**Hand-over after the customer visit: folding camera quadcopter for beginners**

The customer makes small consumer electronics, with its own tool room, board line and assembly benches, and sells through several labels. It wants a first camera drone that people carry in a coat pocket and fly in the garden or the living room. It is a cheap product: price decides the sale. Volume is 30,000 a year.

What they need:

- Four rotors, 175 mm class, measured diagonally between rotor axes.
- Folds by hand, without tools, to no more than 145 x 110 x 40 mm, blades included.
- No more than 180 g ready to fly.
- 15 minutes of hover on a charge, at 28 W. Their charger takes 7.6 V lithium packs.
- Full thrust at least twice the weight, for a light breeze.
- 1080p film, with no rotor in the picture. The view must go from level to straight down; setting it before take-off is enough.
- Film goes on a microSD card (15 x 11 x 1 mm) that can be changed with the battery in place. A live picture reaches a phone at 100 m.
- It holds its place by itself, outdoors and low over a floor indoors.
- The battery changes without tools and cannot be connected the wrong way round.
- One control by which the user can cut all power on the ground, even if the software has hung.

What it must survive:

- Landing on one foot with five times its weight.
- A 20 N push at a rotor that tries to force an unfolded arm past its open position.
- Dry weather, 0 to 40 °C. Rain is excluded.

No wires may show outside. Their benches do screwdriver work, soldering and ultrasonic welding; they would like few different tools to keep. How the parts are made and who supplies them is open.

**Design reasoning**

**What 28 W allows**

Fifteen minutes at 28 W is 7.0 Wh, or 0.92 Ah at 7.6 V. I take a two-cell 970 mAh pack, 7.4 Wh.

Power limits the mass before the 180 g does. At 160 g the four 84 mm rotors need 8.5 W of ideal induced power (1.57 N x 5.4 m/s). With about a third of the battery's power reaching the air, that is 25 W, and the boards add 3 W. At 180 g the same sum gives 33 W. So I design for 160 g. Rotors of 65 mm would need about 35 W even at 160 g.

**Getting four rotors into a pocket**

Fixed arms lose at once: the motor cups alone span 138 mm. The arms therefore turn 120° about vertical hinges and lie along the waist, front ones rearward and rear ones forward. Stacking one pair over the other would allow longer arms, but each arm with its rotor is 28 mm high, so two need 56 mm against the 40 allowed.

Side by side, the cups share the length between the hinges. With hinges 91.2 mm apart and 36.5 mm arms, the folded rotor axes stand 18.2 mm apart and the 17.8 mm cups clear each other by 0.4 mm. Open, the arms point 30° off the cross axis, which gives the 175 mm diagonal.

One-piece rotors cannot stay. Two of 84 mm, in one line with axes 18 mm apart, cannot both lie lengthwise. Each rotor gets two hinged blades, which lie back above the arm, 20° off its line, with their pitched sections overlapping.

**Blades that pull with 55 N**

Full speed is 21,500 rpm. A 0.5 g blade with its centre 21 mm out pulls with 0.0005 x 0.021 x 2,250² = 53 N; I use 55 N. On a bare M1.6 screw, 1.75 mm above the bell, that bends the 1.17 mm thread core to about 600 MPa. So the blades turn on 3 mm posts that are part of the motor's bell: 55 x 1.75 / 2.65 = 36 MPa. A shoulder screw seats on each post and carries only the thrust. An acetal hub bar bridges both blade eyes. Blades are PA6, tough in thin edges.

**Motor against rotor**

Hover takes about 4.2 W at each shaft, or 3 mN m at 13,000 rpm; the bought 1105-size outrunner is rated for 5 and peaks at 8.3. I estimate 1.1 N a rotor at full speed, which scales to 0.40 N at 13,000 rpm against the 0.39 N needed. Two ball bearings, 1.5 x 4 x 2 mm, carry the shaft. Air for the winding enters through the arm cover and the cup's floor.

**A hinge without free swing**

The arm's 5.4 mm journal turns in the shoulder's floor. A 10 N spring presses a two-lobed acetal cam into valleys with 25° flanks. Leaving a stop takes 10 x tan 25° x 3.45 = 16 N mm before friction, twice the motor's peak reaction. The same spring pulls the root up against the shoulder: 10 N at 7 mm resists 70 N mm, while thrust tips it with 1.1 x 29 = 32 N mm.

The 20 N push makes 730 N mm, or 143 N on the open-stop lug at 5.1 mm radius. Shear is 16 MPa over its 8.8 mm². Its end face, 1.6 x 1.8 mm, sees 50 MPa, about the yield of PC-ABS. The folded-stop lug is only 1 mm long, so the cup meets the waist within a degree and relieves it.

The feet stand directly under the hinges. A landing load passes up through a post in the arm's root into the shoulder and does not bend the arm. The three motor leads rise through a 1.8 mm hole beside the journal.

**The body around the battery**

The battery is the heaviest item, so it sits amidships, its cells 6.8 mm behind the middle to balance the nose. Loading it from the tail would need a tunnel where the satellite receiver and floor camera belong; it goes in from below instead. Two sprung fingers latch it. Ribs at the pack's rear meet guides in the bay if it is reversed and stop it about 5 mm low, just short of the plug.

The flight board stands on four posts on the bay's roof. The 28 x 22 mm video board would not lie flat in the nose, where 17.7 mm remain between camera and bay, so it stands in two rails. Its card socket, not in the model yet, is to open into a well in the belly, ahead of the pack.

**Picture, position and heat**

The camera tilts by hand on trunnions with rubber friction rings; a motor would add cost for a setting needed only before take-off. Seen from the lens, the rotors begin 43° off its axis, so a lens up to 85° wide sees none. The antenna lies on the camera's yoke, clear of metal. A satellite receiver with compass faces up in the tail, and an optical flow camera looks down.

The video board loses 2 W. With 32 cm² of board and finned sink at 15 W/m²K the rise is 42 K. Inlets lie under the fins and outlets in the tail.

**Tools for 30,000 sets**

The body parts are injection moulded in PC-ABS, flame-retardant for the battery case, with walls near 1.1 mm and draft on the deep faces. The arm is a channel open from below, so a straight core forms it, and a cover closes it. Opposite corners are the same part turned round, so two hands of arm serve all four.

Windows in the bay's roof let the core form the latch catches. The radio shield is stamped and the heat sink extruded. Motors, cells, camera modules, connectors and standard screws are bought.

**Wiring and power**

Twelve motor leads run inside arms and shoulders and are soldered to the flight board. A ribbon serves the camera, a coax the antenna, and small harnesses the sensors and the video board. A button in the middle of the top shell, flush with its crown, presses a switch on the flight board, which a rib on the bay's roof backs. It works the main switch through its own chip; held for 2 s, it cuts drives and boards without the processor.

Full throttle draws 17 A for seconds. Two contacts a pole would carry 8.5 A each against a rating of 8, and a hot contact can start a fire. So each pole has three of the plug's eight contacts, 17 / 3 = 5.7 A each.

**Assembly and service**

Motors go into the arms first, then the covers. Arms enter the hull from below; cams, springs, caps and screws follow from above. Next come floor camera, camera and yoke, antenna, video board, satellite receiver and flight board. The leads are soldered, the button is laid in the top shell, the shell is screwed on from below, and blades, hubs and battery finish the job. The battery case and the camera's two halves are welded ultrasonically beforehand. A blade changes with one hub and two screws. An arm needs the shell off and three joints unsoldered.

**Check against the brief**

- Diagonal: met, 175 mm.
- Folded size: met, 129 x 98 x 35 mm, with the blades laid back. Only friction holds them there, so a clip or sleeve for the pocket is to be worked out.
- Mass: met by estimate, 160 g (150 to 170 g).
- Hover: 15.0 minutes at 28 W (7.0 / 28 h), with none to spare. At 170 g the power sum gives 30.4 W and 13.8 minutes, and at 0 °C the pack yields less. A larger pack or a lighter build is to be worked out. Power and time are to be tested. Run empty in the air, after 15.8 minutes, it would fall, so the controller watches the pack's voltage and lands it unasked when 0.4 Wh is left (7.4 - 7.0), however full the pack was at take-off; whether that suffices belongs to that test.
- 7.6 V pack: met.
- Thrust: 4.4 / 1.57 = 2.8 times the weight, to be tested.
- 1080p, level to straight down: met. Rotor-free picture: met with a lens up to 85° wide.
- Card changed with the battery in: not shown. The 13 x 7.6 mm well passes the 11 x 1 mm card, but the socket's place and a fingertip's reach must still be settled.
- 100 m picture and position holding: to be tested.
- Battery change without tools: met. Reversal: met, since a reversed pack has its socket at the other end from the plug. Its ribs stop it only about 0.3 mm short of the plug, and on sloped lead-ins, so a hard push is to be tested.
- Power cut: provided in the circuit, to be tested. Under the pack the button would face the ground, and a standing drone would have to be lifted to reach it. With the software hung, that puts a hand among turning rotors. In the middle of the top shell it is pressed from above, 45 mm from the blade tips (87.5 - 42).
- One-foot landing, 8 N: met; about 2 MPa at the foot's tip, against a yield of about 50.
- 20 N push: lug shear is sound (16 MPa against about 29, 0.58 of yield), but its end face, at about yield, may bruise. The lug must become wider. To be tested.
- 40 °C: the sink would reach 82 °C in still air, to be tested. Before that, the temperatures of chip and card need working out against their ratings, and a larger sink if they exceed them.
- No wires outside: met.
- Few tools: met in part. There are 18 different moulded pieces, and arm, cover and blade each need two hands. For the screws, the benches keep cross drivers and a 1.3 mm hex key.
- Cost: not costed. As price decides the sale, parts, tools and labour must be costed before release.

One need is missed: use in the garden and the living room, wherever the ground is lawn or carpet. The belly clears the ground by 3 mm, so the drone needs a hard, flat place to land. Lawn and carpet are neither, and the 40 mm folded leaves only 5 mm for longer feet: will the customer accept a landing mat?

**A place to land**

The model that follows has no answer to lawn and carpet. If the customer accepts a mat, its size and how it is carried are to be worked out; if not, feet that fold out. That holds up the release.

design.py (build123d, millimetres) builds the pieces and their assembly, and ends with product, the parts list, where each made piece names the folder of its shop programs. Its other words: bodies: what moves as one, the first standing still; joins: how the copies of a body hold; joints: a tree, each at 0 in the pose drawn; after: joints that move first; holds_by: the pair that keeps a setting, or hand, or load; lifted: off the floor for this move; stops: copies that meet at the end of a range; followers: pushed along until they touch; springs: their two ends; cables: drawn only; order: each copy with the way it comes from, and how far; show: about six seconds of the product at work; comes_out: pulls right out; limbs: a latch, tab or flap that bends as part of its piece; yearly: how many are made in a year; spec: the ratings, loads, sizes and flows of such a product; drives: what moves each axis; balances: it walks, flies, swims or balances. Part 1 of 2:

FILE: design.py
"""Folding pocket camera quadcopter of the 175 mm class. Nose toward -y, its left side toward +x."""
import functools
import math

from build123d import *


DRAFT, LEAST_DRAFT = 0.7, 0.5
WALL = 1.1
LEAD_IN = 0.3
CENTRE = [(0, 0)]

# Skeleton. Corners are front left, front right, rear left, rear right
CORNERS = [(1, -1), (-1, -1), (1, 1), (-1, 1)]
CORNER_NAMES = ["front left", "front right", "rear left", "rear right"]
HINGE_X, HINGE_Y = 28.3, 45.6
ARM = 36.5  # hinge axis to rotor axis
SWEEP = 30  # an open arm's angle from the cross axis
FOLD = 120
ROTOR_ANGLES = [38, 110, -24, 59]  # where each hub stands at rest
BLADE_SWINGS = [(-2, 0), (25, 16), (-20, -28), (-6, 4)]  # how far each blade hangs from straight out

# Body
WAIST = 19  # half width
NOSE, TAIL = 65.3, 63.5
END_FLAT, CHEEK_Y, END_R, CHEEK_R = 8.5, 56.8, 20, 10  # the outline of both ends
SHOULDER_R, WAIST_BLEND, END_BLEND = 7.3, 9, 1.2
BELLY, CHINE, SHOULDER_Z, SEAM, DECK = 3, 11, 12, 18.5, 21
BILGE, BILGE_R, BROW_R = 12, 2, 1  # lean of the lower hull, its edge, and the edge of the top shell
# The arched back: y, height of the crown, half width where it meets the shoulders
BACK = [(-69, 20.4, 13.5), (-60, 25.3, 17), (-50, 28.8, 19), (-38, 31.5, 22), (-25, 33.3, 25), (-12, 34.4, 26.5), (0, 35, 27),
        (12, 34.9, 26.5), (25, 34, 25), (37, 32.2, 22.5), (48, 29.2, 20.5), (58, 25.4, 20.5), (67, 21.8, 21)]
BACK_SHAPE = [(0, 1), (0.03, 0.99), (0.1, 0.97), (0.25, 0.92), (0.52, 0.76), (0.8, 0.42), (0.96, 0)]  # a section's control points, as parts of its half width and rise
BACK_BLEND = 2.5
BACK_WALL = 1.2
GROOVE_W, GROOVE_DEEP = 0.6, 0.25  # the line along the crown
FLOOR = BELLY + WALL
BRACE_Y, BRACES = 5.85, [(1, 6.1, 10.5, 1.4), (-1, 8, 16, 2)]  # side, from, to and width: they carry a shoulder's walls on to the screw's well and into the bay's corner
KEY_X, KEY_L, KEY_T, KEY_H = 5.5, 1.1, 0.9, 0.9  # a rib in each shoulder, whose tip locates the top shell

# Thread-forming screws: diameter, length, head diameter, head height, pilot hole, clearance hole
SMALL_D, SMALL_L, SMALL_HEAD, SMALL_HIGH, SMALL_PILOT, SMALL_CLEAR = 1.4, 4, 2.7, 1.16, 1.1, 1.6
LARGE_D, LARGE_L, LARGE_HEAD, LARGE_HIGH, LARGE_PILOT, LARGE_CLEAR = 1.7, 5, 3.2, 1.41, 1.35, 1.9
POST_D, PILOT_DEEP, PILOT_LEAD, EAR_W, EAR_R = 3.2, 3.6, 0.2, 3.8, 1.8
SHELL_SCREWS = [(sx * 14.6, sy * 46) for sx, sy in CORNERS]
SHELL_BOSS_D, SHELL_WELL_D, SHELL_SCREW_Z = 3.5, 3.9, SEAM - 1.2

# Battery bay, open to the belly
BAY_Y, BAY_X, BAY_NECK, BAY_TOP, ROOF = 30.9, 17.8, 16.8, 21.7, 22.7
CATCH_L, CATCH_X, CATCH_Y, CATCH_TOP = 4.4, 16.9, 7.6, 11.9
WARD_Y, WARD_L, WARD_TOP = 22, 1.6, 17  # ribs on the pack's rear, which meet the front guides and stop a reversed pack short of the plug
GUIDE_YS, GUIDE_LEAD = (-WARD_Y, -14, 14, 26.5), 35  # ribs that centre the pack before it meets the plug, and the angle of their lead-in

# Belly and tail: air enters under the heat sink, passes both boards and leaves by the tail
CARD_W, CARD_T, CARD_WELL = 11, 1, 7.6  # a microSD card, 15 x 11 x 1, stands in the belly's well, where a fingertip pushes it in and out
VENTS, VENT_W, VENT_L = [(2.6 * k, 54) for k in range(-2, 3)], 1.2, 5
OUTLET_XS, OUTLET_W = (4, 7.6, 11.2), 2.2

# Arm, along x from its hinge; -y is the side that folds against the waist
ARM_W = 9
ARM_WALL = 1.2
ARM_LOW, ARM_STEP, ARM_TOP = 5.4, SHOULDER_Z, 16.8
ARM_EDGE = 0.4
CUP_R, CUP_LOW, CUP_TOP, CUP_EDGE = 8.9, 3.8, 17.5, 0.7
CUP_BORE = 15.5
CUP_FLOOR = 11.3
CUP = Location((ARM, 0, 0), 180)
SKIRT_GAP = (-27, 62)  # degrees about the cup, where the channel enters it
ARM_BLEND = 4
STEP_ARC = [(9.9, 2.7), (12.4, -3.7), (18, -7.8)]  # the end of the raised middle, which clears the shoulder when folded
SLOTS, SLOT_X, SLOT_PITCH, SLOT_W, SLOT_SHEAR, SLOT_DEEP = 4, 12.4, 3.3, 2.3, 4.4, 1.7
FOOT_D, FOOT_LEAN = 4.6, 9
COVER_T, COVER_PLAY, COVER_SEAT = 1.1, 0.1, 7.8
COVER_SCREWS = [(5.4, -2.1), (24.5, -2.1)]  # one beside the foot, one beside the cup
COVER_WELL_D, FOOT_POST_D = 3, 4.3
COVER_GATE_ROOM = 0.5  # between the arm's wall and a flat on the cover's end, for the gate's stub
DISH_VENTS, DISH_VENT_L = [(ARM, 2.6 * k) for k in (-1, 0, 1)], 8  # the bell draws its cooling air through these and the cup's floor
DISH_RIB, DISH_RIB_ANGLES = 0.9, (-90, 0, 90)  # under the cup, for the cover's rim to seat on

# Hinge
HINGE_FLOOR = 14
JOURNAL_D, JOURNAL_TOP, JOURNAL_PLAY = 5.4, 17.1, 0.2
STEM_D, WING_T, WING_PLAY = 3.4, 1.8, 0.15  # above the bearing, a stem with two wings drives the cam
LEAD_R, LEAD_ANGLE, LEAD_HOLE = 5.1, -120, 1.8  # where the motor's leads rise into the shoulder; they are equally long, open and folded
LUG_FROM, OPEN_LUG, FOLD_LUG = 14, 76, -25  # the stop lugs, in degrees from the leads. Folded, the cup meets the waist within a degree and relieves the short one
LUG_W, LUG_H, LUG_PLAY = 1.6, 1.8, 0.2  # 20 N at the cup shear the long lug with 16 MPa
CAM_D, CAM_T, CAM_H = 8, 0.8, 2.1
LOBE_LIFT, LOBE_TIP, FLANK, CAM_GAP = 0.45, 0.5, 25, 0.3  # at either stop the lobes still stand on their ramps, and the cam clears the floor by its gap
SPRING_D, SPRING_WIRE, SPRING_COILS, SPRING_FITTED, SPRING_FREE = 7.2, 0.6, 2, 3.6, 8  # 10 N: 35 N mm off a stop when greased and 60 dry, against the motor's 8
CAP_D, CAP_RIM, CAP_FLOOR, CAP_FLANGE, CAP_BORE = 5.6, 7.6, 0.9, 0.8, 3.6
CAM_Z = HINGE_FLOOR + CAM_GAP
SPRING_Z = CAM_Z + CAM_T

# Motor, from its mounting face
BELL_D, BELL_TOP, BELL_CHAMFER = 14.8, 25.5, 0.9
MOTOR_H = BELL_TOP - CUP_FLOOR
BELL_SEAM = 10.4
BELL_LOW, BELL_CAP = 2.9, 2.6
BASE_D, BASE_T, TUBE_D, TUBE_TOP = 14, 2.2, 5.2, 11
STATOR_D, STATOR_Z, STACK, TEETH, POLES = 11.4, 4.5, 5, 9, 12
COIL_R, COIL_L, COIL_W, LINKS_Z = 4.15, 1.7, 2.2, STATOR_Z - 1.4
MAGNET_IN, MAGNET_OUT = 11.8, 13.2  # the bell's steel ring behind them closes their flux
SHAFT_D, SHAFT_OUT, BEARING_D, BEARING_W, BEARING_Z = 1.5, 4.5, 4, 2, 1
MOUNT_PCD, MOUNT_D, MOUNT_PITCH, MOUNT_L = 8.5, 1.4, 0.3, 3  # three M1.4 holes of an 11 mm outrunner's base
MOUNT_ANGLES, MOTOR_LEAD_R, MOTOR_LEAD_ANGLE = (30, 150, 270), 5.6, 210
MOUNT_HEAD, AIR_ANGLES, AIR_R, AIR_HALF = 3.2, (90, 330), (4.3, 6.4), 22  # wide screw heads, and the cup floor's two openings

# Rotor
PIVOT = 4.75  # rotor axis to blade pivot
EYE_D, EYE_H, EYE_PLAY = 5.8, 3.2, 0.15
GATE_FLAT = 0.3  # behind the eye: it keeps the gate's stub off the hub's sleeve
HUB_W, HUB_H, HUB_SLEEVE = 6.5, 3, 3.4
HUB_GAP, HUB_BORE = EYE_H + 2 * EYE_PLAY, SHAFT_D + 0.1
PIN_HEAD, PIN_HEAD_H = 4.3, 1.2
PIVOT_D, PIVOT_H, PIVOT_HOLE = 3, 4.3, 3.2  # the bell's two posts locate blades and hub, and carry a blade's pull, 55 N at full speed
PIN_D, PIN_THREAD, PIN_PITCH, PIN_THREAD_L, PIN_KEY, PIN_KEY_DEEP, PIN_EDGE = 2.5, 1.6, 0.35, 2.9, 1.3, 0.9, 0.3
PIN_RELIEF, PIN_TAPPED = 0.5, 3.7  # a counterbore clears the screw's unthreaded neck
HEAD_SEAT = HUB_GAP + HUB_H - PIN_HEAD_H
PIN_L = HEAD_SEAT - PIVOT_H
# Blade sections: x from the pivot, leading edge y and z, trailing edge y and z, thickness
BLADE = [(1.2, 2.2, 0.3, -2.2, -0.5, 1.8), (4.5, 3.3, 1.1, -3.8, -0.7, 1.6), (8, 4.6, 1.9, -6.2, -1.3, 1.4), (13, 5.5, 2.2, -8.2, -2.9, 1.3),
         (18, 5.5, 1.8, -8.3, -3.1, 1.2), (24, 4.9, 1.1, -7.1, -2.7, 1.2), (30, 4.2, 0.4, -5.7, -2.2, 1.1), (34.5, 3.5, -0.2, -4.5, -1.8, 1.1),
         (36.5, 2.8, -0.4, -3.7, -1.6, 1.1), (37.4, 1.5, -0.7, -2.4, -1.4, 1)]
BLADE_CAMBER = 0.04
BLADE_EDGE = 0.5  # a land in place of a feather edge
BLADE_STOPS = (-115.5, 117.5)  # where its root meets the hub's sleeve, trailing and leading

# Camera, in its own frame: z along the view, y up
CAMERA_Y, CAMERA_Z = -57.6, 9.5
TILT = 90
CAMERA_W, CAMERA_R, FACE_R, FACE_EDGE = 13.7, 6.4, 24, 2.2
BEZEL_D, LENS_D, LENS_Z = 10.5, 5.2, 4.2
WINDOW_W, WINDOW_TOP, WINDOW_R = 14.3, 16.2, 1
SENSOR, SENSOR_BACK, BARREL_D, BARREL_Z = 8.5, 3, 6.6, 3.4
RIBBON_ROOM, RIBBON_SLOT = 4.8, (7, 1.2)
TRUNNION_D, CHEEK_X, RING_D, RING_CORD, RING_SEAT, RING_X = 3.2, 9.5, 3, 1, 4.8, 7.7
FIN_T, FIN_W, FIN_R, FIN_X = 1.2, 1.8, 8.4, 5.5  # the tilt stops
YOKE_SCREWS = [(11.2, -53), (-11.2, -53)]
BRIDGE_Z, BRIDGE_LEG = CAMERA_Z + 6.9, 1.4
SHELF_Z, SHELF_L = 19, 7  # the antenna's place, over the camera and clear of metal
WINDOW_BACK = CAMERA_Y + CAMERA_R + 0.4

# Boards and sensors
BOARD_T, BOARD_R = 1, 1.5
VOLTS, MOTOR_AMPS, PACK_AMPS, FUSE_AMPS, TAP_AMPS = 7.6, 4, 17, 20, 0.5
FLIGHT_W, FLIGHT_L, FLIGHT_Z = 29, 58, 25.2
FLIGHT_SCREWS = [(sx * 11.7, sy * 26.2) for sx, sy in CORNERS]
PHASE_X, PHASE_YS = 12.9, (14.6, 12.2, 9.8)
VIDEO_PORT_X, GPS_PORT_X, FLOW_PORT_X, PORT_H = -5.6, 4, -5.4, 1.5
BAROMETER, FOAM_W, FOAM_T, PAD_R = (10.4, 0), 5, 3, 1
VIDEO_W, VIDEO_L, VIDEO_Y = 28, 22, -34.4  # it stands upright on the floor; places on it are x and height, and its chips face the nose
VIDEO_TOP, RAIL_TOP, RAIL_GRIP, RAIL_PLAY, FORK_X, FORK_T, FORK_L, FORK_DEEP = FLOOR + VIDEO_L, 11, 0.9, 0.15, 12.4, 0.9, 3.6, 1.1
LINK_AT, RIBBON_AT, COAX_AT = (-8.5, 22.9), (0, 23), (8.4, 23.2)  # its sockets stand above the hull's rim
SHIELD_Z, SHIELD_W, SHIELD_L, SHIELD_H, SHIELD_T, PAD_W, PAD_L, PAD_T = 11.7, 21.4, 13, 1.6, 0.3, 20, 11.6, 0.5
CHIP_AT, CHIP_W, CHIP_H = (-4.6, SHIELD_Z), 9, 0.9
SINK_FINS, SINK_PITCH, SINK_FIN_T, SINK_FIN_L, SINK_BASE, SINK_H, SINK_R = 6, 4, 1, 9, 1.2, 15, 0.4  # 20 cm2: with the board's 12, its 2 W rise 42 K in still air
SINK_Y = VIDEO_Y - BOARD_T - SHIELD_H
ANTENNA_W, ANTENNA_L, ANTENNA_T = 15.4, 6.4, 0.3
GPS_Y, GPS_Z, GPS_W, GPS_T, PATCH_W, PATCH_T = 46.6, 16.6, 18, 2.4, 15, 4
CARRIER_SCREWS, FENCE_H = [(12, 39), (-12, 39)], 1.2
FLOW_Y, FLOW_Z, FLOW_W, FLOW_L, FLOW_LENS = 42, 8.6, 16, 15, 6
FLOW_SCREWS = [(6, FLOW_Y + 4.5), (-6, FLOW_Y + 4.5)]

# Battery pack
PACK_L, PACK_LOW, PACK_SEAM, PACK_EDGE, PACK_R = 61, 3.7, 9.9, 1.8, 2.4
RIBS, RIB_PITCH, RIB_GAP, RIB_DEEP, RIB_LEAN, RIB_Z = 21, 2.5, 1.2, 0.4, 35, (5.4, PACK_SEAM)
NOTCH_L, NOTCH_Z = 11.8, 8.2
PACK_SIDE, PACK_WALL, PACK_X, PACK_PLAY = 1.6, 1.05, 16.65, 0.2  # the play lets the barbs click in before the pack seats
FINGER_L, FINGER_SLIT, BARB, BARB_H = 19, 1.1, 0.55, 3.8
FINGER_T, LID_T = 1.45, 1.3  # a finger's root and the top that bends with it: 5 N free the barbs
GRIP_L, GRIP_T, GRIP_X, GRIP_Z, GRIP_R = 10.4, 1.2, 20.3, 8.7, 1  # the pad that works a finger: it is still 0.5 proud when the barbs let go
BUFFER_X, BUFFER_Y, BUFFER_L, BUFFER_TOP = 17.8, 3, 3.2, 9.4  # ribs that stop the pads before the fingers reach the cells
CELL_W, CELL_L, CELL_T, CELL_Y, CELL_HEAD = 28.5, 43.5, 7.1, 6.8, 2
STAY_L, STAY_H, STAY_X, STAY_Y, STAY_OFF = 7, 2.8, 8.5, 15.5, 0.8
CUSHION_W, CUSHION_L, CUSHION_T, CUSHION_R = 22, 36, 1.5, 3  # squeezed by 30%, which leaves the cells room to swell
BULKHEAD_W, BULKHEAD_T = 17.2, 1.1  # between the cells' tabs and the socket; its two halves clamp the board's edge
GUARD_W, GUARD_L, GUARD_Y, GUARD_Z = 30.4, 11.8, -23.3, 9.4  # the pack's protection board
GUARD_SCREWS = [(13.1, -26.8), (-13.1, -26.8)]
CELL_PADS, CELL_LEADS = [(12.6, -22.4), (9.6, -25.2), (-12.6, -22.4)], (1.4, 0.8, 1.4)  # plus, middle tap, minus
CONTACTS, CONTACT_PITCH, CONTACT_Y, CONTACT_W, CONTACT_L, CONTACT_PLAY = 8, 2, -20.4, 16.6, 3.4, 0.2
TONGUE_T, TONGUE_W, TONGUE_L, FUNNEL = 0.5, 1.8, 5.5, 0.4
PACK_FLOOR, PACK_TOP, TAPE_Y = PACK_LOW + PACK_WALL, BAY_TOP - 2 * PACK_PLAY, CELL_Y - CELL_L / 2 - CELL_HEAD
FINGER_ROOT, BULKHEAD_Y = PACK_TOP - LID_T, CONTACT_Y + CONTACT_PLAY + (CONTACT_L + BULKHEAD_T) / 2

# Power button, in the middle of the top shell, clear of the rotors
BUTTON_D, BUTTON_TOP, BUTTON_SEAT, BUTTON_PLAY = 7, 35, 32.7, 0.35  # flush with the crown; the play keeps the switch open at any tolerance
SWITCH_W, SWITCH_BODY, SWITCH_H, SWITCH_TRAVEL, PLUNGER_D, PLUNGER_IN = 4.5, 2.6, 4.3, 0.25, 2.4, 1.2
BUTTON_TRAVEL = BUTTON_PLAY + SWITCH_TRAVEL


# ---------------------------------------------------------------- features that many pieces share
def drafted(sketch, z0, z1, draft=DRAFT):
    """Solids from z0 to z1 that narrow toward z1."""
    root = Plane(origin=(0, 0, z0), z_dir=(0, 0, z1 - z0))
    solids = [Solid.extrude(face.translate((0, 0, z0)), (0, 0, z1 - z0)) for face in sketch.faces()]
    return [s.draft([f for f in s.faces() if abs(f.normal_at().Z) < 0.5], root, draft) if draft else s for s in solids]


def boss(sketch, z0, z1, draft=DRAFT):
    add(drafted(sketch, z0, z1, draft))


def pocket(sketch, z0, z1, draft=DRAFT):
    add(drafted(sketch, z0, z1, draft), mode=Mode.SUBTRACT)


def lead_in(places, d, z, way, wide=LEAD_IN):
    """A chamfer at the mouth of round holes that run from z toward way."""
    pocket(discs(d + 2 * wide, places), z, z + math.copysign(wide + 0.1, way), 45)


def pilots(places, d, z0, z1):
    """Holes for thread-forming screws, with a lead-in at z0."""
    pocket(discs(d, places), z0, z1, 0)
    lead_in(places, d, z0, z1 - z0, PILOT_LEAD)


def discs(d, places=CENTRE):
    with BuildSketch() as sketch:
        with Locations(*places):
            Circle(d / 2)
    return sketch.sketch


def oblongs(w, l, places=CENTRE, r=0.0):
    with BuildSketch() as sketch:
        with Locations(*places):
            RectangleRounded(w, l, r) if r else Rectangle(w, l)
    return sketch.sketch


def outline(*points):
    with BuildSketch() as sketch:
        with BuildLine():
            Polyline(*points, close=True)
        make_face()
    return sketch.sketch


def sector(r0, r1, start, end):
    with BuildSketch() as sketch:
        with BuildLine():
            inner, outer = (CenterArc((0, 0), r, start, end - start) for r in (r0, r1))
            Line(inner @ 0, outer @ 0)
            Line(inner @ 1, outer @ 1)
        make_face()
    return sketch.sketch


def inset(sketch, by):
    return Face(sketch.face().outer_wire().offset_2d(-by)) if by else sketch.face()


def polar(r, angle, x=0.0):
    return x + r * math.cos(math.radians(angle)), r * math.sin(math.radians(angle))


def both_sides(x, y):
    return [(x, y), (-x, y)]


def four_ways(x, y):
    return [(sx * x, sy * y) for sx, sy in CORNERS]


def at_catches(section, length):
    """Four prisms along y, two on each side of the pack."""
    for side in (Plane.XZ, Plane.XZ.rotated((0, 0, 180))):
        for way in (1, -1):
            extrude(side.offset(way * CATCH_Y) * section, length / 2, both=True)


def nearest(shape, x, y):
    return shape.vertices().sort_by_distance((x, y, 0))[0]


def hinge_place(sx, sy):
    x, y = polar(1, SWEEP)
    return Location((sx * HINGE_X, sy * HINGE_Y, 0), math.degrees(math.atan2(sy * y, sx * x)))


def at_hinges(solids):
    """A feature of one hinge, at all four: two as drawn, two mirrored."""
    return [(s if sx * sy > 0 else s.mirror(Plane.XZ)).moved(hinge_place(sx, sy)) for s in solids for sx, sy in CORNERS]


# ---------------------------------------------------------------- body
@functools.cache
def fuselage_plan():
    half = [(END_FLAT, -NOSE), (WAIST, -CHEEK_Y), (WAIST, CHEEK_Y), (END_FLAT, TAIL)]
    with BuildSketch() as plan:
        Polygon(*half, *[(-x, y) for x, y in half[::-1]], align=None)
        fillet([nearest(plan, sx * WAIST, sy * CHEEK_Y) for sx, sy in CORNERS], CHEEK_R)
        fillet([nearest(plan, *p) for y in (-NOSE, TAIL) for p in both_sides(END_FLAT, y)], END_R)
    return plan.sketch


@functools.cache
def deck_plan():
    """The fuselage with its four shoulders."""
    crossing = HINGE_Y - (HINGE_X - WAIST) * math.tan(math.radians(SWEEP))
    flank = SHOULDER_R / math.cos(math.radians(SWEEP))
    with BuildSketch() as plan:
        add(fuselage_plan())
        with Locations(*[hinge_place(*corner) for corner in CORNERS]):
            Circle(SHOULDER_R)
            Rectangle(WAIST, 2 * SHOULDER_R, align=(Align.MAX, Align.CENTER))
        fillet([nearest(plan, sx * WAIST, sy * (crossing - flank)) for sx, sy in CORNERS], WAIST_BLEND)
        fillet([nearest(plan, sx * WAIST, sy * (crossing + flank)) for sx, sy in CORNERS], END_BLEND)
    return plan.sketch


def back_section(y, crown, half, deck):
    """The back falls from a crease along its crown to both sides and sweeps out flat onto the shoulders."""
    far = HINGE_X + SHOULDER_R + 3
    side = [(half * across, deck + (crown - deck) * high) for across, high in BACK_SHAPE] + [(x, deck) for x in (half + BACK_BLEND, half + 2 * BACK_BLEND, far)]
    poles = [(-x, y, z) for x, z in side[:0:-1]] + [(x, y, z) for x, z in side]
    spans = len(poles) - 3
    arch = Edge.make_bspline(poles, [0] * 3 + list(range(spans + 1)) + [spans] * 3, 3)
    base = [(far, y, deck), (far, y, SHOULDER_Z), (-far, y, SHOULDER_Z), (-far, y, deck)]
    return Wire([arch, *(Edge.make_line(a, b) for a, b in zip(base, base[1:]))])


@functools.cache
def back(wall=0.0):
    """All that lies under the back, or under its inside."""
    sections = []
    for k, (y, crown, half) in enumerate(BACK):
        before, after = BACK[max(k - 1, 0)], BACK[min(k + 1, len(BACK) - 1)]
        slope = math.atan2(after[1] - before[1], after[0] - before[0])
        sections.append(back_section(y + wall * math.sin(slope), crown - wall * math.cos(slope), half - wall / 2, DECK - wall))
    return Solid.make_loft(sections)


def make_top_shell():
    above, board_y = max(crown for _, crown, _ in BACK) + 2, VIDEO_Y - BOARD_T / 2
    with BuildPart() as shell:
        boss(deck_plan(), SEAM, above)
        add(back(), mode=Mode.INTERSECT)
        fillet(shell.faces().sort_by(Axis.Z)[-1].edges(), BROW_R)
        with BuildPart(mode=Mode.SUBTRACT):  # the line along the crown
            boss(oblongs(GROOVE_W, 3 * NOSE), SEAM + 1, above, 0)
            add(back().translate((0, 0, -GROOVE_DEEP)), mode=Mode.SUBTRACT)
        with BuildPart(mode=Mode.SUBTRACT):  # the room inside, less the screw bosses, the button's collar and two forks that hold the video board down
            boss(inset(deck_plan(), WALL), SEAM, above)
            pocket(discs(SHELL_BOSS_D, SHELL_SCREWS), SEAM, above, -LEAST_DRAFT)
            pocket(discs(BUTTON_D + 2.4), BUTTON_SEAT, above, -LEAST_DRAFT)
            boss(discs(LARGE_PILOT, SHELL_SCREWS), SEAM, above, 0)
            pocket(oblongs(FORK_T, FORK_L, both_sides(FORK_X, board_y)), VIDEO_TOP - FORK_DEEP, above, -LEAST_DRAFT)
            boss(oblongs(VIDEO_W, BOARD_T + RAIL_PLAY, [(0, board_y)]), VIDEO_TOP, VIDEO_TOP - 2 * FORK_DEEP, -15)
            add(back(BACK_WALL), mode=Mode.INTERSECT)
        lead_in(SHELL_SCREWS, LARGE_PILOT, SEAM, 1, PILOT_LEAD)
        pocket(discs(BUTTON_D + 0.3), SEAM, above, 0)
    return shell.part


def hull_skin(wall=0.0):
    """The hull's outside, or the room within a wall; the shoulders have thicker floors, which carry the hinges."""
    lean = (SEAM - CHINE) * math.tan(math.radians(DRAFT))
    with BuildPart() as skin:
        boss(inset(fuselage_plan(), wall + lean), CHINE, BELLY + wall, BILGE)
        fillet(skin.faces().sort_by(Axis.Z)[0].edges(), BILGE_R - wall)
        boss(inset(fuselage_plan(), wall), SEAM, CHINE)
        boss(inset(deck_plan(), wall), SEAM, SHOULDER_Z + (HINGE_FLOOR - SHOULDER_Z) * wall / WALL)
    return skin.part


def detent_valleys():
    """Two valleys in a shoulder's floor. Their ramps press the arm on to its open stop, and on to its folded one."""
    half = (180 - FOLD) / 2
    x, y = polar(-(LOBE_TIP / 2 + LOBE_LIFT / math.tan(math.radians(FLANK))) / math.sin(math.radians(half)), half)
    wedge = Pos(x, y) * outline((0, 0), (2 * CAM_D, 0), polar(2 * CAM_D, 2 * half))
    ramps = drafted(wedge, HINGE_FLOOR, HINGE_FLOOR - LOBE_LIFT - CAM_GAP, 90 - FLANK)[0]
    valley = ramps & drafted(discs(CAM_D + 0.4), CAM_Z, SHOULDER_Z, 0)[0]
    return [valley, valley.rotate(Axis.Z, 180)]


def trunnion_seats():
    """Bearings and friction ring seats, half in the hull and half in the yoke."""
    with BuildPart() as seats:
        with Locations(Location((0, CAMERA_Y, CAMERA_Z), (0, 90, 0))):
            Cylinder(TRUNNION_D / 2 + 0.1, 2 * CHEEK_X + 1)
            Cylinder(RING_SEAT / 2, 2 * RING_X + 1.4 * RING_CORD)
    return seats.part


def yoke_gap():
    return drafted(oblongs(WINDOW_W - 0.2, 3 * CAMERA_R, [(0, CAMERA_Y)]), CAMERA_Z, SHELF_Z, LEAST_DRAFT)


def camera_window():
    window = drafted(oblongs(WINDOW_W, 20, [(0, WINDOW_BACK - 10)]), BELLY - 1, WINDOW_TOP)[0]
    return [window.fillet(WINDOW_R, window.edges().filter_by(Axis.Y).group_by(Axis.Z)[-1])]


def catch_windows():
    """Openings above the four catches, through which the core forms their top faces."""
    return drafted(oblongs(1.9, CATCH_L + 0.6, four_ways(BAY_X - 0.8, CATCH_Y)), ROOF + 0.1, CATCH_TOP)


def card_well():
    return drafted(oblongs(CARD_W + 2, CARD_WELL, [(0, VIDEO_Y + CARD_T)], 1), BELLY - 1, FLOOR + 0.1)


def outlets():
    """Notches in the tail's rim, which the top shell closes to slots."""
    return drafted(oblongs(OUTLET_W, 8, [at for x in OUTLET_XS for at in both_sides(x, TAIL - 2)]), SEAM + 0.1, SHOULDER_Z)


def sink_places(count):
    """The middles of the heat sink's fins, or of the gaps between them."""
    return [((k - (count - 1) / 2) * SINK_PITCH, SINK_Y - SINK_BASE - SINK_FIN_L / 2) for k in range(count)]


def lead_slot():
    """The shoulder's slot for the leads; the arm's lugs stop at its ends."""
    with BuildSketch() as slot:
        add(sector(LEAD_R - LUG_W / 2 - LUG_PLAY, LEAD_R + LUG_W / 2 + LUG_PLAY, LEAD_ANGLE - FOLD + FOLD_LUG, LEAD_ANGLE + OPEN_LUG))
        fillet(slot.vertices(), LUG_PLAY)
    return slot.sketch


def make_hull():
    rib = oblongs(2 * KEY_L, KEY_T, [(KEY_X + KEY_L / 2 - 0.1, 0)])
    braces = [oblongs(end - start, wide, [(-(start + end) / 2, side * (BRACE_Y + wide / 2))]) for side, start, end, wide in BRACES]
    catch = outline((CATCH_X, CATCH_TOP), (CATCH_X, CHINE + 0.4), (CATCH_X + 0.3, CHINE), (BAY_X + 0.3, CHINE), (BAY_X + 0.3, CATCH_TOP))
    with BuildPart() as hull:
        add(hull_skin())
        with BuildPart(mode=Mode.SUBTRACT):  # the front and rear rooms, less all that stands in them
            add(hull_skin(WALL))
            pocket(oblongs(3 * WAIST, 2 * (BAY_Y + WALL)), BELLY, ROOF)
            pocket(discs(SHELL_WELL_D + 2, SHELL_SCREWS), BELLY, ROOF)
            pocket(oblongs(4, 4.4, [(math.copysign(abs(x) + 2.4, x), y) for x, y in SHELL_SCREWS]), BELLY, HINGE_FLOOR)
            pocket(oblongs(2 * CHEEK_X, 20, [(0, WINDOW_BACK + WALL - 10)]), BELLY, CAMERA_Z)
            boss(oblongs(WINDOW_W - 0.4, 4, [(0, WINDOW_BACK)]), CAMERA_Z, CAMERA_Z - FIN_T / 2, 0)
            pocket(discs(POST_D + 0.4, YOKE_SCREWS), BELLY, CAMERA_Z)
            pocket(oblongs(2, 2.6, both_sides(CHEEK_X, YOKE_SCREWS[0][1])), BELLY, CAMERA_Z)
            add(at_hinges(drafted(rib, SHOULDER_Z, SEAM, LEAST_DRAFT)), mode=Mode.SUBTRACT)
            for brace in braces:
                add(at_hinges(drafted(brace, SEAM, BELLY, -LEAST_DRAFT)), mode=Mode.SUBTRACT)
        add(at_hinges(drafted(oblongs(KEY_L, KEY_T - 0.15, [(KEY_X, 0)]), SEAM, SEAM + KEY_H, 3)))  # keys that locate the top shell

        # Battery bay, with the flight board's posts on its roof
        boss(oblongs(2 * (WAIST - WALL - 0.15), 2 * (BAY_Y + WALL - 0.25), r=2), SEAM, ROOF)
        pocket(oblongs(3 * WAIST, 2 * BAY_Y), BELLY - 1, CHINE, LEAST_DRAFT)
        pocket(oblongs(2 * BAY_X, 2 * BAY_Y - 0.18, r=1), CHINE, SEAM - WALL, LEAST_DRAFT)
        pocket(oblongs(2 * BAY_NECK, 2 * BAY_Y - 0.32, r=1), SEAM - WALL, BAY_TOP, LEAST_DRAFT)
        boss(oblongs(2 * (BAY_X - BAY_NECK), WARD_L, [at for y in GUIDE_YS for at in both_sides(BAY_X + 0.05, y)]), SEAM - WALL, CHINE, LEAST_DRAFT)
        pocket(oblongs(2 * BAY_X - 0.1, 2 * BAY_Y - 2), CHINE, CHINE + 2, GUIDE_LEAD)
        at_catches(catch, CATCH_L)
        add(catch_windows(), mode=Mode.SUBTRACT)
        pocket(oblongs(CONTACT_W + 1, CONTACT_L + 1, [(0, CONTACT_Y)], 0.5), ROOF, BAY_TOP - 0.1, 0)
        boss(discs(POST_D + 0.2, FLIGHT_SCREWS), ROOF, FLIGHT_Z)
        boss(oblongs(2 * SWITCH_W, 0.8), ROOF, FLIGHT_Z, LEAST_DRAFT)  # backs the board under the button's switch
        pilots(FLIGHT_SCREWS, SMALL_PILOT, FLIGHT_Z, BAY_TOP)

        # Rails for the video board, and posts for the GPS carrier and the flow camera
        rail_x, rail_y, slot = (VIDEO_W + WALL) / 2 + RAIL_PLAY, VIDEO_Y - BOARD_T / 2, BOARD_T + RAIL_PLAY
        reach = -BAY_Y - WALL / 2 - rail_y + slot / 2 + WALL
        lips = [at for way in (1, -1) for at in both_sides(rail_x - (RAIL_GRIP + RAIL_PLAY) / 2, rail_y + way * (slot + WALL) / 2)]
        rails = oblongs(WALL, reach, both_sides(rail_x, -BAY_Y - WALL / 2 - reach / 2)) + oblongs(WALL + RAIL_GRIP + RAIL_PLAY, WALL, lips)
        boss(rails, FLOOR, RAIL_TOP, LEAST_DRAFT)
        pocket(oblongs(VIDEO_W + 1, slot + 0.9, [(0, rail_y)]), RAIL_TOP, RAIL_TOP - 0.9, 30)
        for places, top in ((CARRIER_SCREWS, GPS_Z - WALL), (FLOW_SCREWS, FLOW_Z)):
            boss(discs(POST_D, places), top, FLOOR, -LEAST_DRAFT)
            pilots(places, SMALL_PILOT, top, top - PILOT_DEEP)
        pilots(YOKE_SCREWS, SMALL_PILOT, CAMERA_Z, CAMERA_Z - PILOT_DEEP)

        # Hinge seats: the detent's valleys, the greased bearing and the slot for leads and stop lugs
        add(at_hinges(detent_valleys()), mode=Mode.SUBTRACT)
        add(at_hinges(drafted(discs(JOURNAL_D + JOURNAL_PLAY), SHOULDER_Z, HINGE_FLOOR, 0) + drafted(lead_slot(), SHOULDER_Z, HINGE_FLOOR, 0)), mode=Mode.SUBTRACT)
        add(at_hinges(drafted(discs(JOURNAL_D + JOURNAL_PLAY + 0.6), SHOULDER_Z, SHOULDER_Z + 0.35, 45)), mode=Mode.SUBTRACT)

        add(camera_window(), mode=Mode.SUBTRACT)

        # Trunnion seats, and the belly's screw wells, flow camera window, card well and vents
        add(trunnion_seats(), mode=Mode.SUBTRACT)
        pocket(discs(SHELL_WELL_D, SHELL_SCREWS), BELLY - 0.5, SHELL_SCREW_Z)
        pocket(discs(LARGE_CLEAR, SHELL_SCREWS), SHELL_SCREW_Z, SEAM, 0)
        pocket(discs(FLOW_LENS + 0.6, [(0, FLOW_Y)]), BELLY, FLOOR, 0)
        pocket(oblongs(VENT_W, VENT_L, VENTS, 0.5), BELLY, FLOOR, 0)
        pocket(oblongs(SINK_PITCH - SINK_FIN_T - 0.4, SINK_FIN_L, sink_places(SINK_FINS - 1), 0.8), BELLY, FLOOR, 0)
        add(card_well() + outlets(), mode=Mode.SUBTRACT)
    return hull.part


# ---------------------------------------------------------------- arms and hinges
@functools.cache
def arm_plan():
    with BuildSketch() as plan:
        Circle(SHOULDER_R)
        with Locations(CUP):
            Circle(CUP_R)
        with Locations((0, -SHOULDER_R)):
            Rectangle(ARM, ARM_W, align=(Align.MIN, Align.MIN))
        fillet([v for v in plan.vertices() if 1 < v.X < ARM and abs(v.Y) > 0.5], ARM_BLEND)
    return plan.sketch


def root_plan(more=0.0):
    """All on the hinge's side of the step."""
    arc = [(x + 0.9 * more, y + 0.45 * more) for x, y in STEP_ARC]
    with BuildSketch() as plan:
        with BuildLine():
            ThreePointArc(*arc)
            Polyline(arc[-1], (arc[-1][0], -12), (-12, -12), (-12, 12), (arc[0][0], 12), arc[0])
        make_face()
    return plan.sketch


def arm_room(wall):
    """The channel under the arm, in which the leads run."""
    with BuildPart() as room:
        boss(inset(arm_plan(), wall), ARM_LOW, ARM_TOP - SLOT_DEEP - wall)
        pocket(root_plan(wall), ARM_STEP - wall, ARM_TOP, -DRAFT)
        pocket(discs(CUP_BORE + 2 * wall + 0.3, [CUP]), CUP_FLOOR - wall, ARM_TOP, -DRAFT)
        boss(discs(2 * (CUP_R - wall), [CUP]), ARM_LOW, CUP_LOW - 0.2, -DRAFT)
        boss(CUP * sector(CUP_R / 2, CUP_R + 1, *SKIRT_GAP), ARM_LOW, CUP_LOW - 0.2, 0)
    return room.part


def arm_slots():
    near, far = ARM_W - SHOULDER_R - ARM_WALL - 0.1, ARM_WALL + 0.1 - SHOULDER_R
    with BuildSketch() as slots:
        with GridLocations(SLOT_PITCH, 0, SLOTS, 1, align=Align.MIN):
            Polygon((SLOT_X, near), (SLOT_X + SLOT_SHEAR, far), (SLOT_X + SLOT_SHEAR + SLOT_W, far), (SLOT_X + SLOT_W, near), align=None)
        fillet(slots.vertices(), 0.4)
    return slots.sketch


def winged(play=0.0, side_play=0.0):
    """The section of the journal's stem, or with play the cam's bore."""
    return discs(STEM_D + play) + (discs(JOURNAL_D + play) & oblongs(2 * JOURNAL_D, WING_T + side_play))


@functools.cache
def make_arm_ccw():
    """Front right and rear left, under the rotors that turn anticlockwise."""
    cup = [CUP]
    lugs = [sector(LEAD_R - LUG_W / 2, LEAD_R + LUG_W / 2, LEAD_ANGLE + start, LEAD_ANGLE + end) for start, end in ((LUG_FROM, OPEN_LUG), (FOLD_LUG, -LUG_FROM))]
    by_foot, by_cup = COVER_SCREWS
    stem = HINGE_FLOOR - 0.2
    with BuildPart() as arm:
        boss(arm_plan(), ARM_LOW, ARM_TOP)
        pocket(root_plan(), ARM_STEP, CUP_TOP, -DRAFT)
        fillet(arm.faces().sort_by(Axis.Z)[-1].edges(), ARM_EDGE)
        for end, edge, face in ((CUP_LOW, CUP_EDGE, 0), (CUP_TOP, ARM_EDGE, -1)):
            boss(discs(2 * CUP_R, cup), ARM_LOW, end)
            fillet(arm.faces().sort_by(Axis.Z)[face].edges(), edge)
        pocket(arm_slots(), ARM_TOP, ARM_TOP - SLOT_DEEP, 2)
        pocket(discs(CUP_BORE, cup), CUP_TOP, CUP_FLOOR)
        lead_in(cup, CUP_BORE, CUP_TOP, -1)
        with BuildPart(mode=Mode.SUBTRACT):  # the channel, less the cover's bosses and seats and the post over the foot
            add(arm_room(ARM_WALL))
            pocket(discs(POST_D, COVER_SCREWS), COVER_SEAT, ARM_TOP, -DRAFT)
            pocket(oblongs(1.2, 2.4, [(by_cup[0], by_cup[1] + 2.2)]), COVER_SEAT, ARM_TOP, -DRAFT)
            for angle in DISH_RIB_ANGLES:
                pocket(Location(polar(CUP_R - ARM_WALL, angle, ARM), angle) * oblongs(2 * COVER_T, DISH_RIB), ARM_LOW + COVER_T, CUP_FLOOR, -DRAFT)
            pocket(discs(FOOT_POST_D), ARM_LOW + COVER_T, ARM_STEP, -DRAFT)
        pilots([by_foot], SMALL_PILOT, COVER_SEAT, ARM_STEP - 0.8)
        pilots([by_cup], SMALL_PILOT, COVER_SEAT, ARM_TOP - SLOT_DEEP - ARM_WALL)
        pocket(discs(FOOT_POST_D - 2), ARM_LOW + COVER_T, ARM_STEP - 1)

        # Journal with wings for the cam, stop lugs and the leads' hole
        boss(discs(JOURNAL_D), ARM_STEP, stem, 0)
        boss(discs(JOURNAL_D + 2 * LEAD_IN), ARM_STEP, ARM_STEP + LEAD_IN + 0.1, 45)
        boss(winged(), stem, JOURNAL_TOP, LEAST_DRAFT)
        chamfer(arm.faces().filter_by(Axis.Z).sort_by_distance((0, 0, JOURNAL_TOP))[0].edges(), LEAD_IN)
        pilots(CENTRE, LARGE_PILOT, JOURNAL_TOP, JOURNAL_TOP + CAP_FLOOR - LARGE_L - 0.6)
        for lug in lugs:
            boss(lug, ARM_STEP, ARM_STEP + LUG_H, 0)
        pocket(discs(LEAD_HOLE, [polar(LEAD_R, LEAD_ANGLE)]), ARM_STEP, ARM_STEP - ARM_WALL - 0.1, 0)

        # Motor seat, with openings for air under the stator
        for angle in AIR_ANGLES:
            pocket(Pos(ARM, 0) * sector(*AIR_R, angle - AIR_HALF, angle + AIR_HALF), CUP_FLOOR, CUP_FLOOR - ARM_WALL, 0)
        for d, places in ((MOUNT_D + 0.2, [polar(MOUNT_PCD / 2, a, ARM) for a in MOUNT_ANGLES]), (BEARING_D, cup), (2.4, [polar(MOTOR_LEAD_R, MOTOR_LEAD_ANGLE, ARM)])):
            pocket(discs(d, places), CUP_FLOOR, CUP_FLOOR - ARM_WALL, 0)
    return arm.part


@functools.cache
def make_arm_cover_ccw():
    """Closes the arm from below and carries the foot."""
    top, dish = ARM_LOW + COVER_T, 2 * (CUP_R - ARM_WALL - COVER_PLAY)
    with BuildPart() as cover:
        boss(discs(2 * CUP_R, [CUP]), ARM_LOW, CUP_LOW)  # a tongue fills the gap in the cup's skirt
        fillet(cover.faces().sort_by(Axis.Z)[0].edges(), CUP_EDGE)
        add(drafted(CUP * sector(CUP_R / 2, CUP_R + 1, SKIRT_GAP[0] + 1, SKIRT_GAP[1] - 1), top, 0, 0), mode=Mode.INTERSECT)
        boss(inset(arm_plan(), ARM_WALL + COVER_PLAY), ARM_LOW, top, 0)
        split(bisect_by=Plane.YZ.offset(ARM_WALL + COVER_GATE_ROOM - SHOULDER_R))
        boss(discs(dish, [CUP]), ARM_LOW, CUP_LOW, 0)
        pocket(discs(dish - 2 * COVER_T, [CUP]), top, CUP_LOW + COVER_T, 2)
        boss(discs(FOOT_D), ARM_LOW, 0, FOOT_LEAN)
        fillet(cover.faces().sort_by(Axis.Z)[0].edges(), 0.4)
        pocket(discs(FOOT_D - 2 * COVER_T - 0.1), top, COVER_T + 0.4, FOOT_LEAN - 1)
        boss(discs(COVER_WELL_D + 1.9, COVER_SCREWS), top, COVER_SEAT)
        pocket(discs(COVER_WELL_D, COVER_SCREWS), ARM_LOW, COVER_SEAT - COVER_T)
        pocket(discs(SMALL_CLEAR, COVER_SCREWS), COVER_SEAT, ARM_LOW, 0)
        pocket(oblongs(DISH_VENT_L, VENT_W, DISH_VENTS, 0.5), CUP_LOW, CUP_LOW + COVER_T, 0)
    return cover.part


def other_hand(part):
    with BuildPart() as mirrored:
        add(part)
        mirror(about=Plane.XZ, mode=Mode.REPLACE)
    return mirrored.part


def make_arm_cw():
    return other_hand(make_arm_ccw())


def make_arm_cover_cw():
    return other_hand(make_arm_cover_ccw())


def make_detent_cam():
    """Slides on the journal's wings. Wings and lobes both come in twos, so it works either way round and in either hand of arm."""
    high = LOBE_LIFT + CAM_GAP
    tip, root = LOBE_TIP / 2, LOBE_TIP / 2 + high / math.tan(math.radians(FLANK))
    with BuildPart() as cam:
        extrude(Plane.YZ * outline((-root, 0), (-tip, -high), (tip, -high), (root, 0)), CAM_D, both=True)
        add(drafted(discs(CAM_D) - discs(JOURNAL_D + 2 * JOURNAL_PLAY), 0, -high, 0), mode=Mode.INTERSECT)
        boss(discs(CAM_D), 0, CAM_T, 0)
        boss(discs(JOURNAL_D + JOURNAL_PLAY), CAM_T, CAM_H, 0)
        pocket(winged(JOURNAL_PLAY, WING_PLAY), 0, CAM_H, 0)
    return cam.part


def make_detent_spring():
    with BuildPart() as spring:
        boss(discs(SPRING_D) - discs(SPRING_D - 2 * SPRING_WIRE), 0, SPRING_FITTED, 0)
    return spring.part


def make_spring_cap():
    seat = SPRING_Z + SPRING_FITTED - JOURNAL_TOP
    with BuildPart() as cap:
        boss(discs(CAP_D), seat, 0)
        chamfer(cap.faces().sort_by(Axis.Z)[0].edges(), LEAD_IN)
        boss(discs(CAP_RIM), seat, seat + CAP_FLANGE, 0)
        pocket(discs(CAP_BORE), seat + CAP_FLANGE, CAP_FLOOR)
        pocket(discs(LARGE_CLEAR), 0, CAP_FLOOR, 0)
    return cap.part


# ---------------------------------------------------------------- motor, bought as one unit
def make_motor_base():
    with BuildPart() as base:
        with BuildSketch():
            Circle(BASE_D / 2)
            with Locations(*[polar(BASE_D / 2, a) for a in (*AIR_ANGLES, MOTOR_LEAD_ANGLE)]):  # openings for air and for the leads
                Circle(3, mode=Mode.SUBTRACT)
            with Locations(*[polar(MOUNT_PCD / 2, a) for a in MOUNT_ANGLES]):
                Circle(MOUNT_D / 2, mode=Mode.SUBTRACT)
        extrude(amount=BASE_T)
        boss(discs(TUBE_D), BASE_T, TUBE_TOP, 0)
        pocket(discs(BEARING_D - 0.8), 0, TUBE_TOP, 0)
        pocket(discs(BEARING_D), 0, BEARING_Z + BEARING_W, 0)
        pocket(discs(BEARING_D), TUBE_TOP - BEARING_W, TUBE_TOP, 0)
    return base.part


def make_motor_bearing():
    """681XZZ, 1.5 x 4 x 2."""
    with BuildPart() as bearing:
        boss(discs(BEARING_D) - discs(SHAFT_D), 0, BEARING_W, 0)
        for z0, z1 in ((0, 0.15), (BEARING_W, BEARING_W - 0.15)):
            pocket(discs(BEARING_D - 0.7) - discs(SHAFT_D + 0.7), z0, z1, 0)
    return bearing.part


def make_motor_stator():
    with BuildPart() as stator:
        with BuildSketch(Plane.XY.offset(STATOR_Z)):
            Circle(STATOR_D / 2)
            Circle(STATOR_D / 2 - 0.5, mode=Mode.SUBTRACT)
            with PolarLocations(STATOR_D / 2, TEETH, 180 / TEETH):
                Rectangle(2, 0.8, mode=Mode.SUBTRACT)
            with PolarLocations(COIL_R, TEETH):
                Rectangle(2.6, 1)
            Circle(TUBE_D / 2 + 0.6)
            Circle(TUBE_D / 2, mode=Mode.SUBTRACT)
        extrude(amount=STACK)
    return stator.part


def make_motor_winding():
    with BuildPart() as winding:
        with Locations((0, 0, STATOR_Z + STACK / 2)):
            with PolarLocations(COIL_R, TEETH):
                Box(COIL_L, COIL_W, STACK + COIL_W)
        fillet([e for e in winding.edges() if abs(e.length - COIL_L) < 0.01], 0.8)
        with Locations((0, 0, STATOR_Z + STACK / 2)):
            with PolarLocations(COIL_R, TEETH):
                Box(2, 1, STACK, mode=Mode.SUBTRACT)
        boss(discs(9) - discs(7.6), LINKS_Z, LINKS_Z + 0.5, 0)  # the links from coil to coil
    return winding.part


def make_motor_magnets():
    with BuildPart() as magnets:
        with BuildSketch(Plane.XY.offset(STATOR_Z - 0.3)):
            Circle(MAGNET_OUT / 2)
            Circle(MAGNET_IN / 2, mode=Mode.SUBTRACT)
            with PolarLocations(MAGNET_IN / 2, POLES):
                Rectangle(MAGNET_OUT - MAGNET_IN - 0.4, 0.5, mode=Mode.SUBTRACT)
        extrude(amount=STACK + 0.6)
    return magnets.part


def make_motor_bell():
    rim, cap, pivots, top = BELL_D / 2, MOTOR_H - BELL_CAP, both_sides(PIVOT, 0), MOTOR_H + PIVOT_H
    with BuildPart() as bell:
        with BuildSketch(Plane.XZ):
            Polygon((SHAFT_D / 2, TUBE_TOP + 0.1), (1.1, TUBE_TOP + 0.1), (1.1, cap), (MAGNET_OUT / 2, cap), (MAGNET_OUT / 2, BELL_LOW), (rim, BELL_LOW),
                    (rim, BELL_SEAM - 0.15), (rim - 0.15, BELL_SEAM), (rim, BELL_SEAM + 0.15),
                    (rim, MOTOR_H - BELL_CHAMFER), (rim - BELL_CHAMFER, MOTOR_H), (SHAFT_D / 2, MOTOR_H), align=None)
        revolve(axis=Axis.Z)
        boss(discs(PIVOT_D, pivots), MOTOR_H, top, 0)
        chamfer(bell.edges().group_by(Axis.Z)[-1], PILOT_LEAD)
        pocket(discs(PIN_THREAD, pivots), top, top - PIN_TAPPED, 0)
        pocket(discs(PIN_THREAD + 0.1, pivots), top, top - PIN_RELIEF, 0)
        pocket(discs(2.2, [polar(4.4, 90 * way + side) for way in (1, -1) for side in (-22, 22)]), cap, MOTOR_H, 0)  # cooling holes
    return bell.part


def make_motor_shaft():
    with BuildPart() as shaft:
        boss(discs(SHAFT_D), 0.3, MOTOR_H + SHAFT_OUT, 0)
        chamfer(shaft.faces().sort_by(Axis.Z)[-1].edges(), 0.2)
        boss(discs(SHAFT_D + 0.7), 0.5, 0.95, 0)  # the clip under the lower bearing
    return shaft.part


# ---------------------------------------------------------------- rotors
def blade_crest(lead, trail):
    """The control point of the camber line."""
    return lead + (trail - lead) * 0.35 + Vector(0, 0, 2 * BLADE_CAMBER * (lead.Y - trail.Y))


def blade_section(x, y0, z0, y1, z1, thick):
    lead, trail = Vector(x, y0, z0), Vector(x, y1, z1)
    edge, half = Vector(0, 0, BLADE_EDGE / 2), Vector(0, 0, thick - BLADE_EDGE / 2)
    crest = blade_crest(lead, trail)
    return Wire([Edge.make_bezier(lead + edge, crest + half, trail + edge), Edge.make_line(trail + edge, trail - edge),
                 Edge.make_bezier(trail - edge, crest - half, lead - edge), Edge.make_line(lead - edge, lead + edge)])


@functools.cache
def make_blade_ccw():
    with BuildPart() as blade:
        add(Solid.make_loft([blade_section(*row) for row in BLADE]))
        Cylinder(EYE_D / 2, EYE_H)
        split(bisect_by=Plane.YZ.offset(GATE_FLAT - EYE_D / 2))
        Cylinder(PIVOT_HOLE / 2, EYE_H, mode=Mode.SUBTRACT)
        lead_in(CENTRE, PIVOT_HOLE, -EYE_H / 2, 1)
    return blade.part


def make_blade_cw():
    return other_hand(make_blade_ccw())


def make_rotor_hub():
    """Stands on the bell, centred by the shaft and clocked by the posts, and bridges both blade eyes."""
    top, pivots = HUB_GAP + HUB_H, both_sides(PIVOT, 0)
    with BuildPart() as hub:
        boss(oblongs(2 * PIVOT + HUB_W, HUB_W, r=HUB_W / 2 - 0.05), HUB_GAP, top)
        fillet(hub.faces().sort_by(Axis.Z)[-1].edges(), 0.4)
        boss(discs(HUB_SLEEVE), HUB_GAP, 0)
        pocket(discs(HUB_BORE), 0, SHAFT_OUT + 0.8, 0)
        lead_in(CENTRE, HUB_BORE, 0, 1, PILOT_LEAD)
        pocket(discs(PIN_HEAD + 0.15, pivots), top, HEAD_SEAT, 0)
        pocket(discs(PIVOT_D + 0.1, pivots), HUB_GAP, HEAD_SEAT, 0)
        lead_in(pivots, PIVOT_D + 0.1, HUB_GAP, 1, PILOT_LEAD)
    return hub.part

def make_blade_screw():
    """Its shoulder seats on the bell's post, so that the blade stays free; it bears only the thrust."""
    with BuildPart() as screw:
        boss(discs(PIN_HEAD), 0, PIN_HEAD_H, 0)
        fillet(screw.faces().sort_by(Axis.Z)[-1].edges(), PIN_EDGE)
        boss(discs(PIN_D), 0, -PIN_L, 0)
        boss(discs(PIN_THREAD), -PIN_L, -PIN_L - PIN_THREAD_L, 0)
        chamfer(screw.faces().sort_by(Axis.Z)[0].edges(), 0.2)
        with BuildSketch(Plane.XY.offset(PIN_HEAD_H)):
            RegularPolygon(PIN_KEY / 2, 6, major_radius=False)
        extrude(amount=-PIN_KEY_DEEP, mode=Mode.SUBTRACT)
    return screw.part


# ---------------------------------------------------------------- camera
def half_round(d, way):
    """Half a disc in the y-z plane, toward way along z."""
    return Plane.YZ * (discs(d) & oblongs(2 * d, d, [(0, way * d / 2)]))


def make_camera_front():
    with BuildPart() as front:
        with BuildSketch(Plane.YZ) as side:
            with Locations((0, CAMERA_R)):
                Rectangle(2 * CAMERA_R + 0.02, 10, align=(Align.CENTER, Align.MAX))
            fillet(side.vertices().group_by(Axis.Y)[-1], FACE_EDGE)
        revolve(axis=Axis((0, 0, CAMERA_R - FACE_R), (0, 1, 0)))
        add(drafted(oblongs(CAMERA_W, 2 * CAMERA_R), 0, 2 * CAMERA_R), mode=Mode.INTERSECT)
        extrude(half_round(TRUNNION_D, 1), CHEEK_X, both=True)
        pocket(oblongs(CAMERA_W - 2 * WALL, 2 * (CAMERA_R - WALL), r=0.6), 0, BARREL_Z + 0.2)
        pocket(discs(LENS_D), 0, CAMERA_R, 0)
        with Locations((0, 0, LENS_Z)):
            Cone(LENS_D / 2, BEZEL_D / 2 + 0.5, CAMERA_R - LENS_Z + 0.1, align=(Align.CENTER, Align.CENTER, Align.MIN), mode=Mode.SUBTRACT)
    return front.part


def make_camera_back():
    """Holds the sensor block; two fins are the tilt stops."""
    with BuildPart() as cap:
        extrude(half_round(2 * CAMERA_R, -1), CAMERA_W, both=True)
        add(drafted(oblongs(CAMERA_W, 3 * CAMERA_R), 0, -2 * CAMERA_R), mode=Mode.INTERSECT)
        extrude(half_round(TRUNNION_D, -1), CHEEK_X, both=True)
        boss(oblongs(FIN_W, FIN_T, both_sides(FIN_X, 0)), 1 - CAMERA_R, -FIN_R, 0)
        boss(oblongs(1, 2 * (CAMERA_R - WALL - 0.7), both_sides(CAMERA_W / 2 - WALL - 0.6, 0)), 0, 1.2, 2)
        pocket(oblongs(SENSOR + 0.25, SENSOR + 0.25), 0, -SENSOR_BACK)
        pocket(oblongs(SENSOR + 0.25, SENSOR + 0.85), 0, -0.4, 45)
        pocket(oblongs(SENSOR - 0.5, 4.4), -SENSOR_BACK, -RIBBON_ROOM)
        pocket(oblongs(*RIBBON_SLOT), -RIBBON_ROOM, -FIN_R, 0)
    return cap.part


def make_camera_module():
    with BuildPart() as module:
        boss(oblongs(SENSOR, SENSOR, r=0.5), -SENSOR_BACK, 1, 0)
        boss(discs(BARREL_D), 1, BARREL_Z, 0)
        boss(discs(LENS_D - 0.2), BARREL_Z, LENS_Z, 0)
        pocket(discs(LENS_D - 1.6), LENS_Z, LENS_Z - 0.4, 0)
        with Locations((0, 0, LENS_Z - 2.6)):
            Sphere(2.5)
    return module.part


def make_friction_ring():
    with BuildPart() as ring:
        Torus((RING_D + RING_CORD) / 2, RING_CORD / 2)
    return ring.part


def make_camera_yoke():
    """Caps both trunnions, stops the tilt and carries the antenna."""
    inner = WINDOW_W / 2 - 0.1
    stop = CAMERA_Y + ((BRIDGE_Z - CAMERA_Z) * math.cos(math.radians(TILT)) - FIN_T / 2) / math.sin(math.radians(TILT))
    ear_x, ear_y = YOKE_SCREWS[0]
    with BuildPart() as yoke:
        boss(oblongs(2 * CHEEK_X, 10.2, [(0, CAMERA_Y + 1.5)]), CAMERA_Z, CAMERA_Z + RING_SEAT / 2 + WALL)
        boss(oblongs(2 * (inner + BRIDGE_LEG), SHELF_L, [(0, CAMERA_Y)]), CAMERA_Z + RING_SEAT / 2, SHELF_Z + WALL)
        boss(oblongs(2 * ear_x + EAR_W, EAR_W, [(0, ear_y)], EAR_R), CAMERA_Z, CAMERA_Z + WALL)
        add(yoke_gap(), mode=Mode.SUBTRACT)
        boss(oblongs(2 * inner + BRIDGE_LEG, WALL, [(0, stop - WALL / 2)]), BRIDGE_Z, SHELF_Z, -LEAST_DRAFT)
        pocket(discs(SMALL_CLEAR, YOKE_SCREWS), CAMERA_Z, CAMERA_Z + WALL, 0)
        add(trunnion_seats(), mode=Mode.SUBTRACT)
    return yoke.part


# ---------------------------------------------------------------- boards and sensors
def bare_board(w, l, y, holes=()):
    with BuildPart() as board:
        boss(oblongs(w, l, [(0, y)], BOARD_R), 0, BOARD_T, 0)
        if holes:
            pocket(discs(SMALL_CLEAR, holes), 0, BOARD_T, 0)
    return board.part


def make_flight_board():
    return bare_board(FLIGHT_W, FLIGHT_L, 0, FLIGHT_SCREWS)


def make_video_board():
    return bare_board(VIDEO_W, VIDEO_L, FLOOR + VIDEO_L / 2)


def make_battery_board():
    return bare_board(GUARD_W, GUARD_L, GUARD_Y, GUARD_SCREWS)


def slab(w, l, high, r=0.0):
    with BuildPart() as part:
        boss(oblongs(w, l, r=r), 0, high, 0)
    return part.part


def make_video_chip():
    return slab(CHIP_W, CHIP_W, CHIP_H)


def make_thermal_pad():
    return slab(PAD_W, PAD_L, PAD_T, PAD_R)


def make_barometer_foam():
    """Open-cell foam that keeps light and draught off the barometer."""
    return slab(FOAM_W, FOAM_W, FOAM_T, PAD_R)


def make_shield():
    """Covers encoder and radio, and passes their heat to the sink; its four skirts are soldered to the board."""
    with BuildPart() as shield:
        for plane, across, along in ((Plane.XZ, SHIELD_W, SHIELD_L), (Plane.YZ, SHIELD_L, SHIELD_W)):
            with BuildSketch(plane) as section:
                Rectangle(across, SHIELD_H, align=(Align.CENTER, Align.MIN))
                fillet(section.vertices().group_by(Axis.Y)[-1], 2 * SHIELD_T)
                with BuildSketch(mode=Mode.SUBTRACT) as hollow:
                    Rectangle(across - 2 * SHIELD_T, SHIELD_H - SHIELD_T, align=(Align.CENTER, Align.MIN))
                    fillet(hollow.vertices().group_by(Axis.Y)[-1], SHIELD_T)
            extrude(amount=along / 2 - 2 * SHIELD_T, both=True)
    return shield.part


def sink_section():
    with BuildSketch() as section:
        add(oblongs((SINK_FINS - 1) * SINK_PITCH + SINK_FIN_T, SINK_BASE, [(0, SINK_Y - SINK_BASE / 2)]))
        add(oblongs(SINK_FIN_T, SINK_FIN_L, sink_places(SINK_FINS)))
        fillet(section.vertices(), SINK_R)
    return section.sketch


def make_heat_sink():
    """Stands on the floor, with an inlet under each gap between its fins."""
    with BuildPart() as sink:
        extrude(sink_section(), SINK_H)
    return sink.part


def make_antenna():
    with BuildPart() as antenna:
        boss(oblongs(ANTENNA_W, ANTENNA_L, r=0.8), 0, ANTENNA_T, 0)
        boss(oblongs(2, 1.6, r=0.5), ANTENNA_T, 1.3, 0)  # the coax's soldered end
    return antenna.part


def make_gps_carrier():
    """A tray with a fence round the receiver."""
    centre, (ear_x, ear_y) = [(0, GPS_Y)], CARRIER_SCREWS[0]
    with BuildPart() as carrier:
        boss(oblongs(GPS_W + 2.6, GPS_W + 2.6, centre, 1.5), GPS_Z - WALL, GPS_Z + FENCE_H)
        boss(oblongs(2 * ear_x + EAR_W, EAR_W, [(0, ear_y)], EAR_R), GPS_Z - WALL, GPS_Z)
        pocket(oblongs(GPS_W + 0.3, GPS_W + 0.3, centre, 0.4), GPS_Z + FENCE_H, GPS_Z)
        pocket(oblongs(GPS_W - 8, GPS_W - 8, centre, 2), GPS_Z, GPS_Z - WALL, 0)
        pocket(discs(SMALL_CLEAR, CARRIER_SCREWS), GPS_Z, GPS_Z - WALL, 0)
    return carrier.part
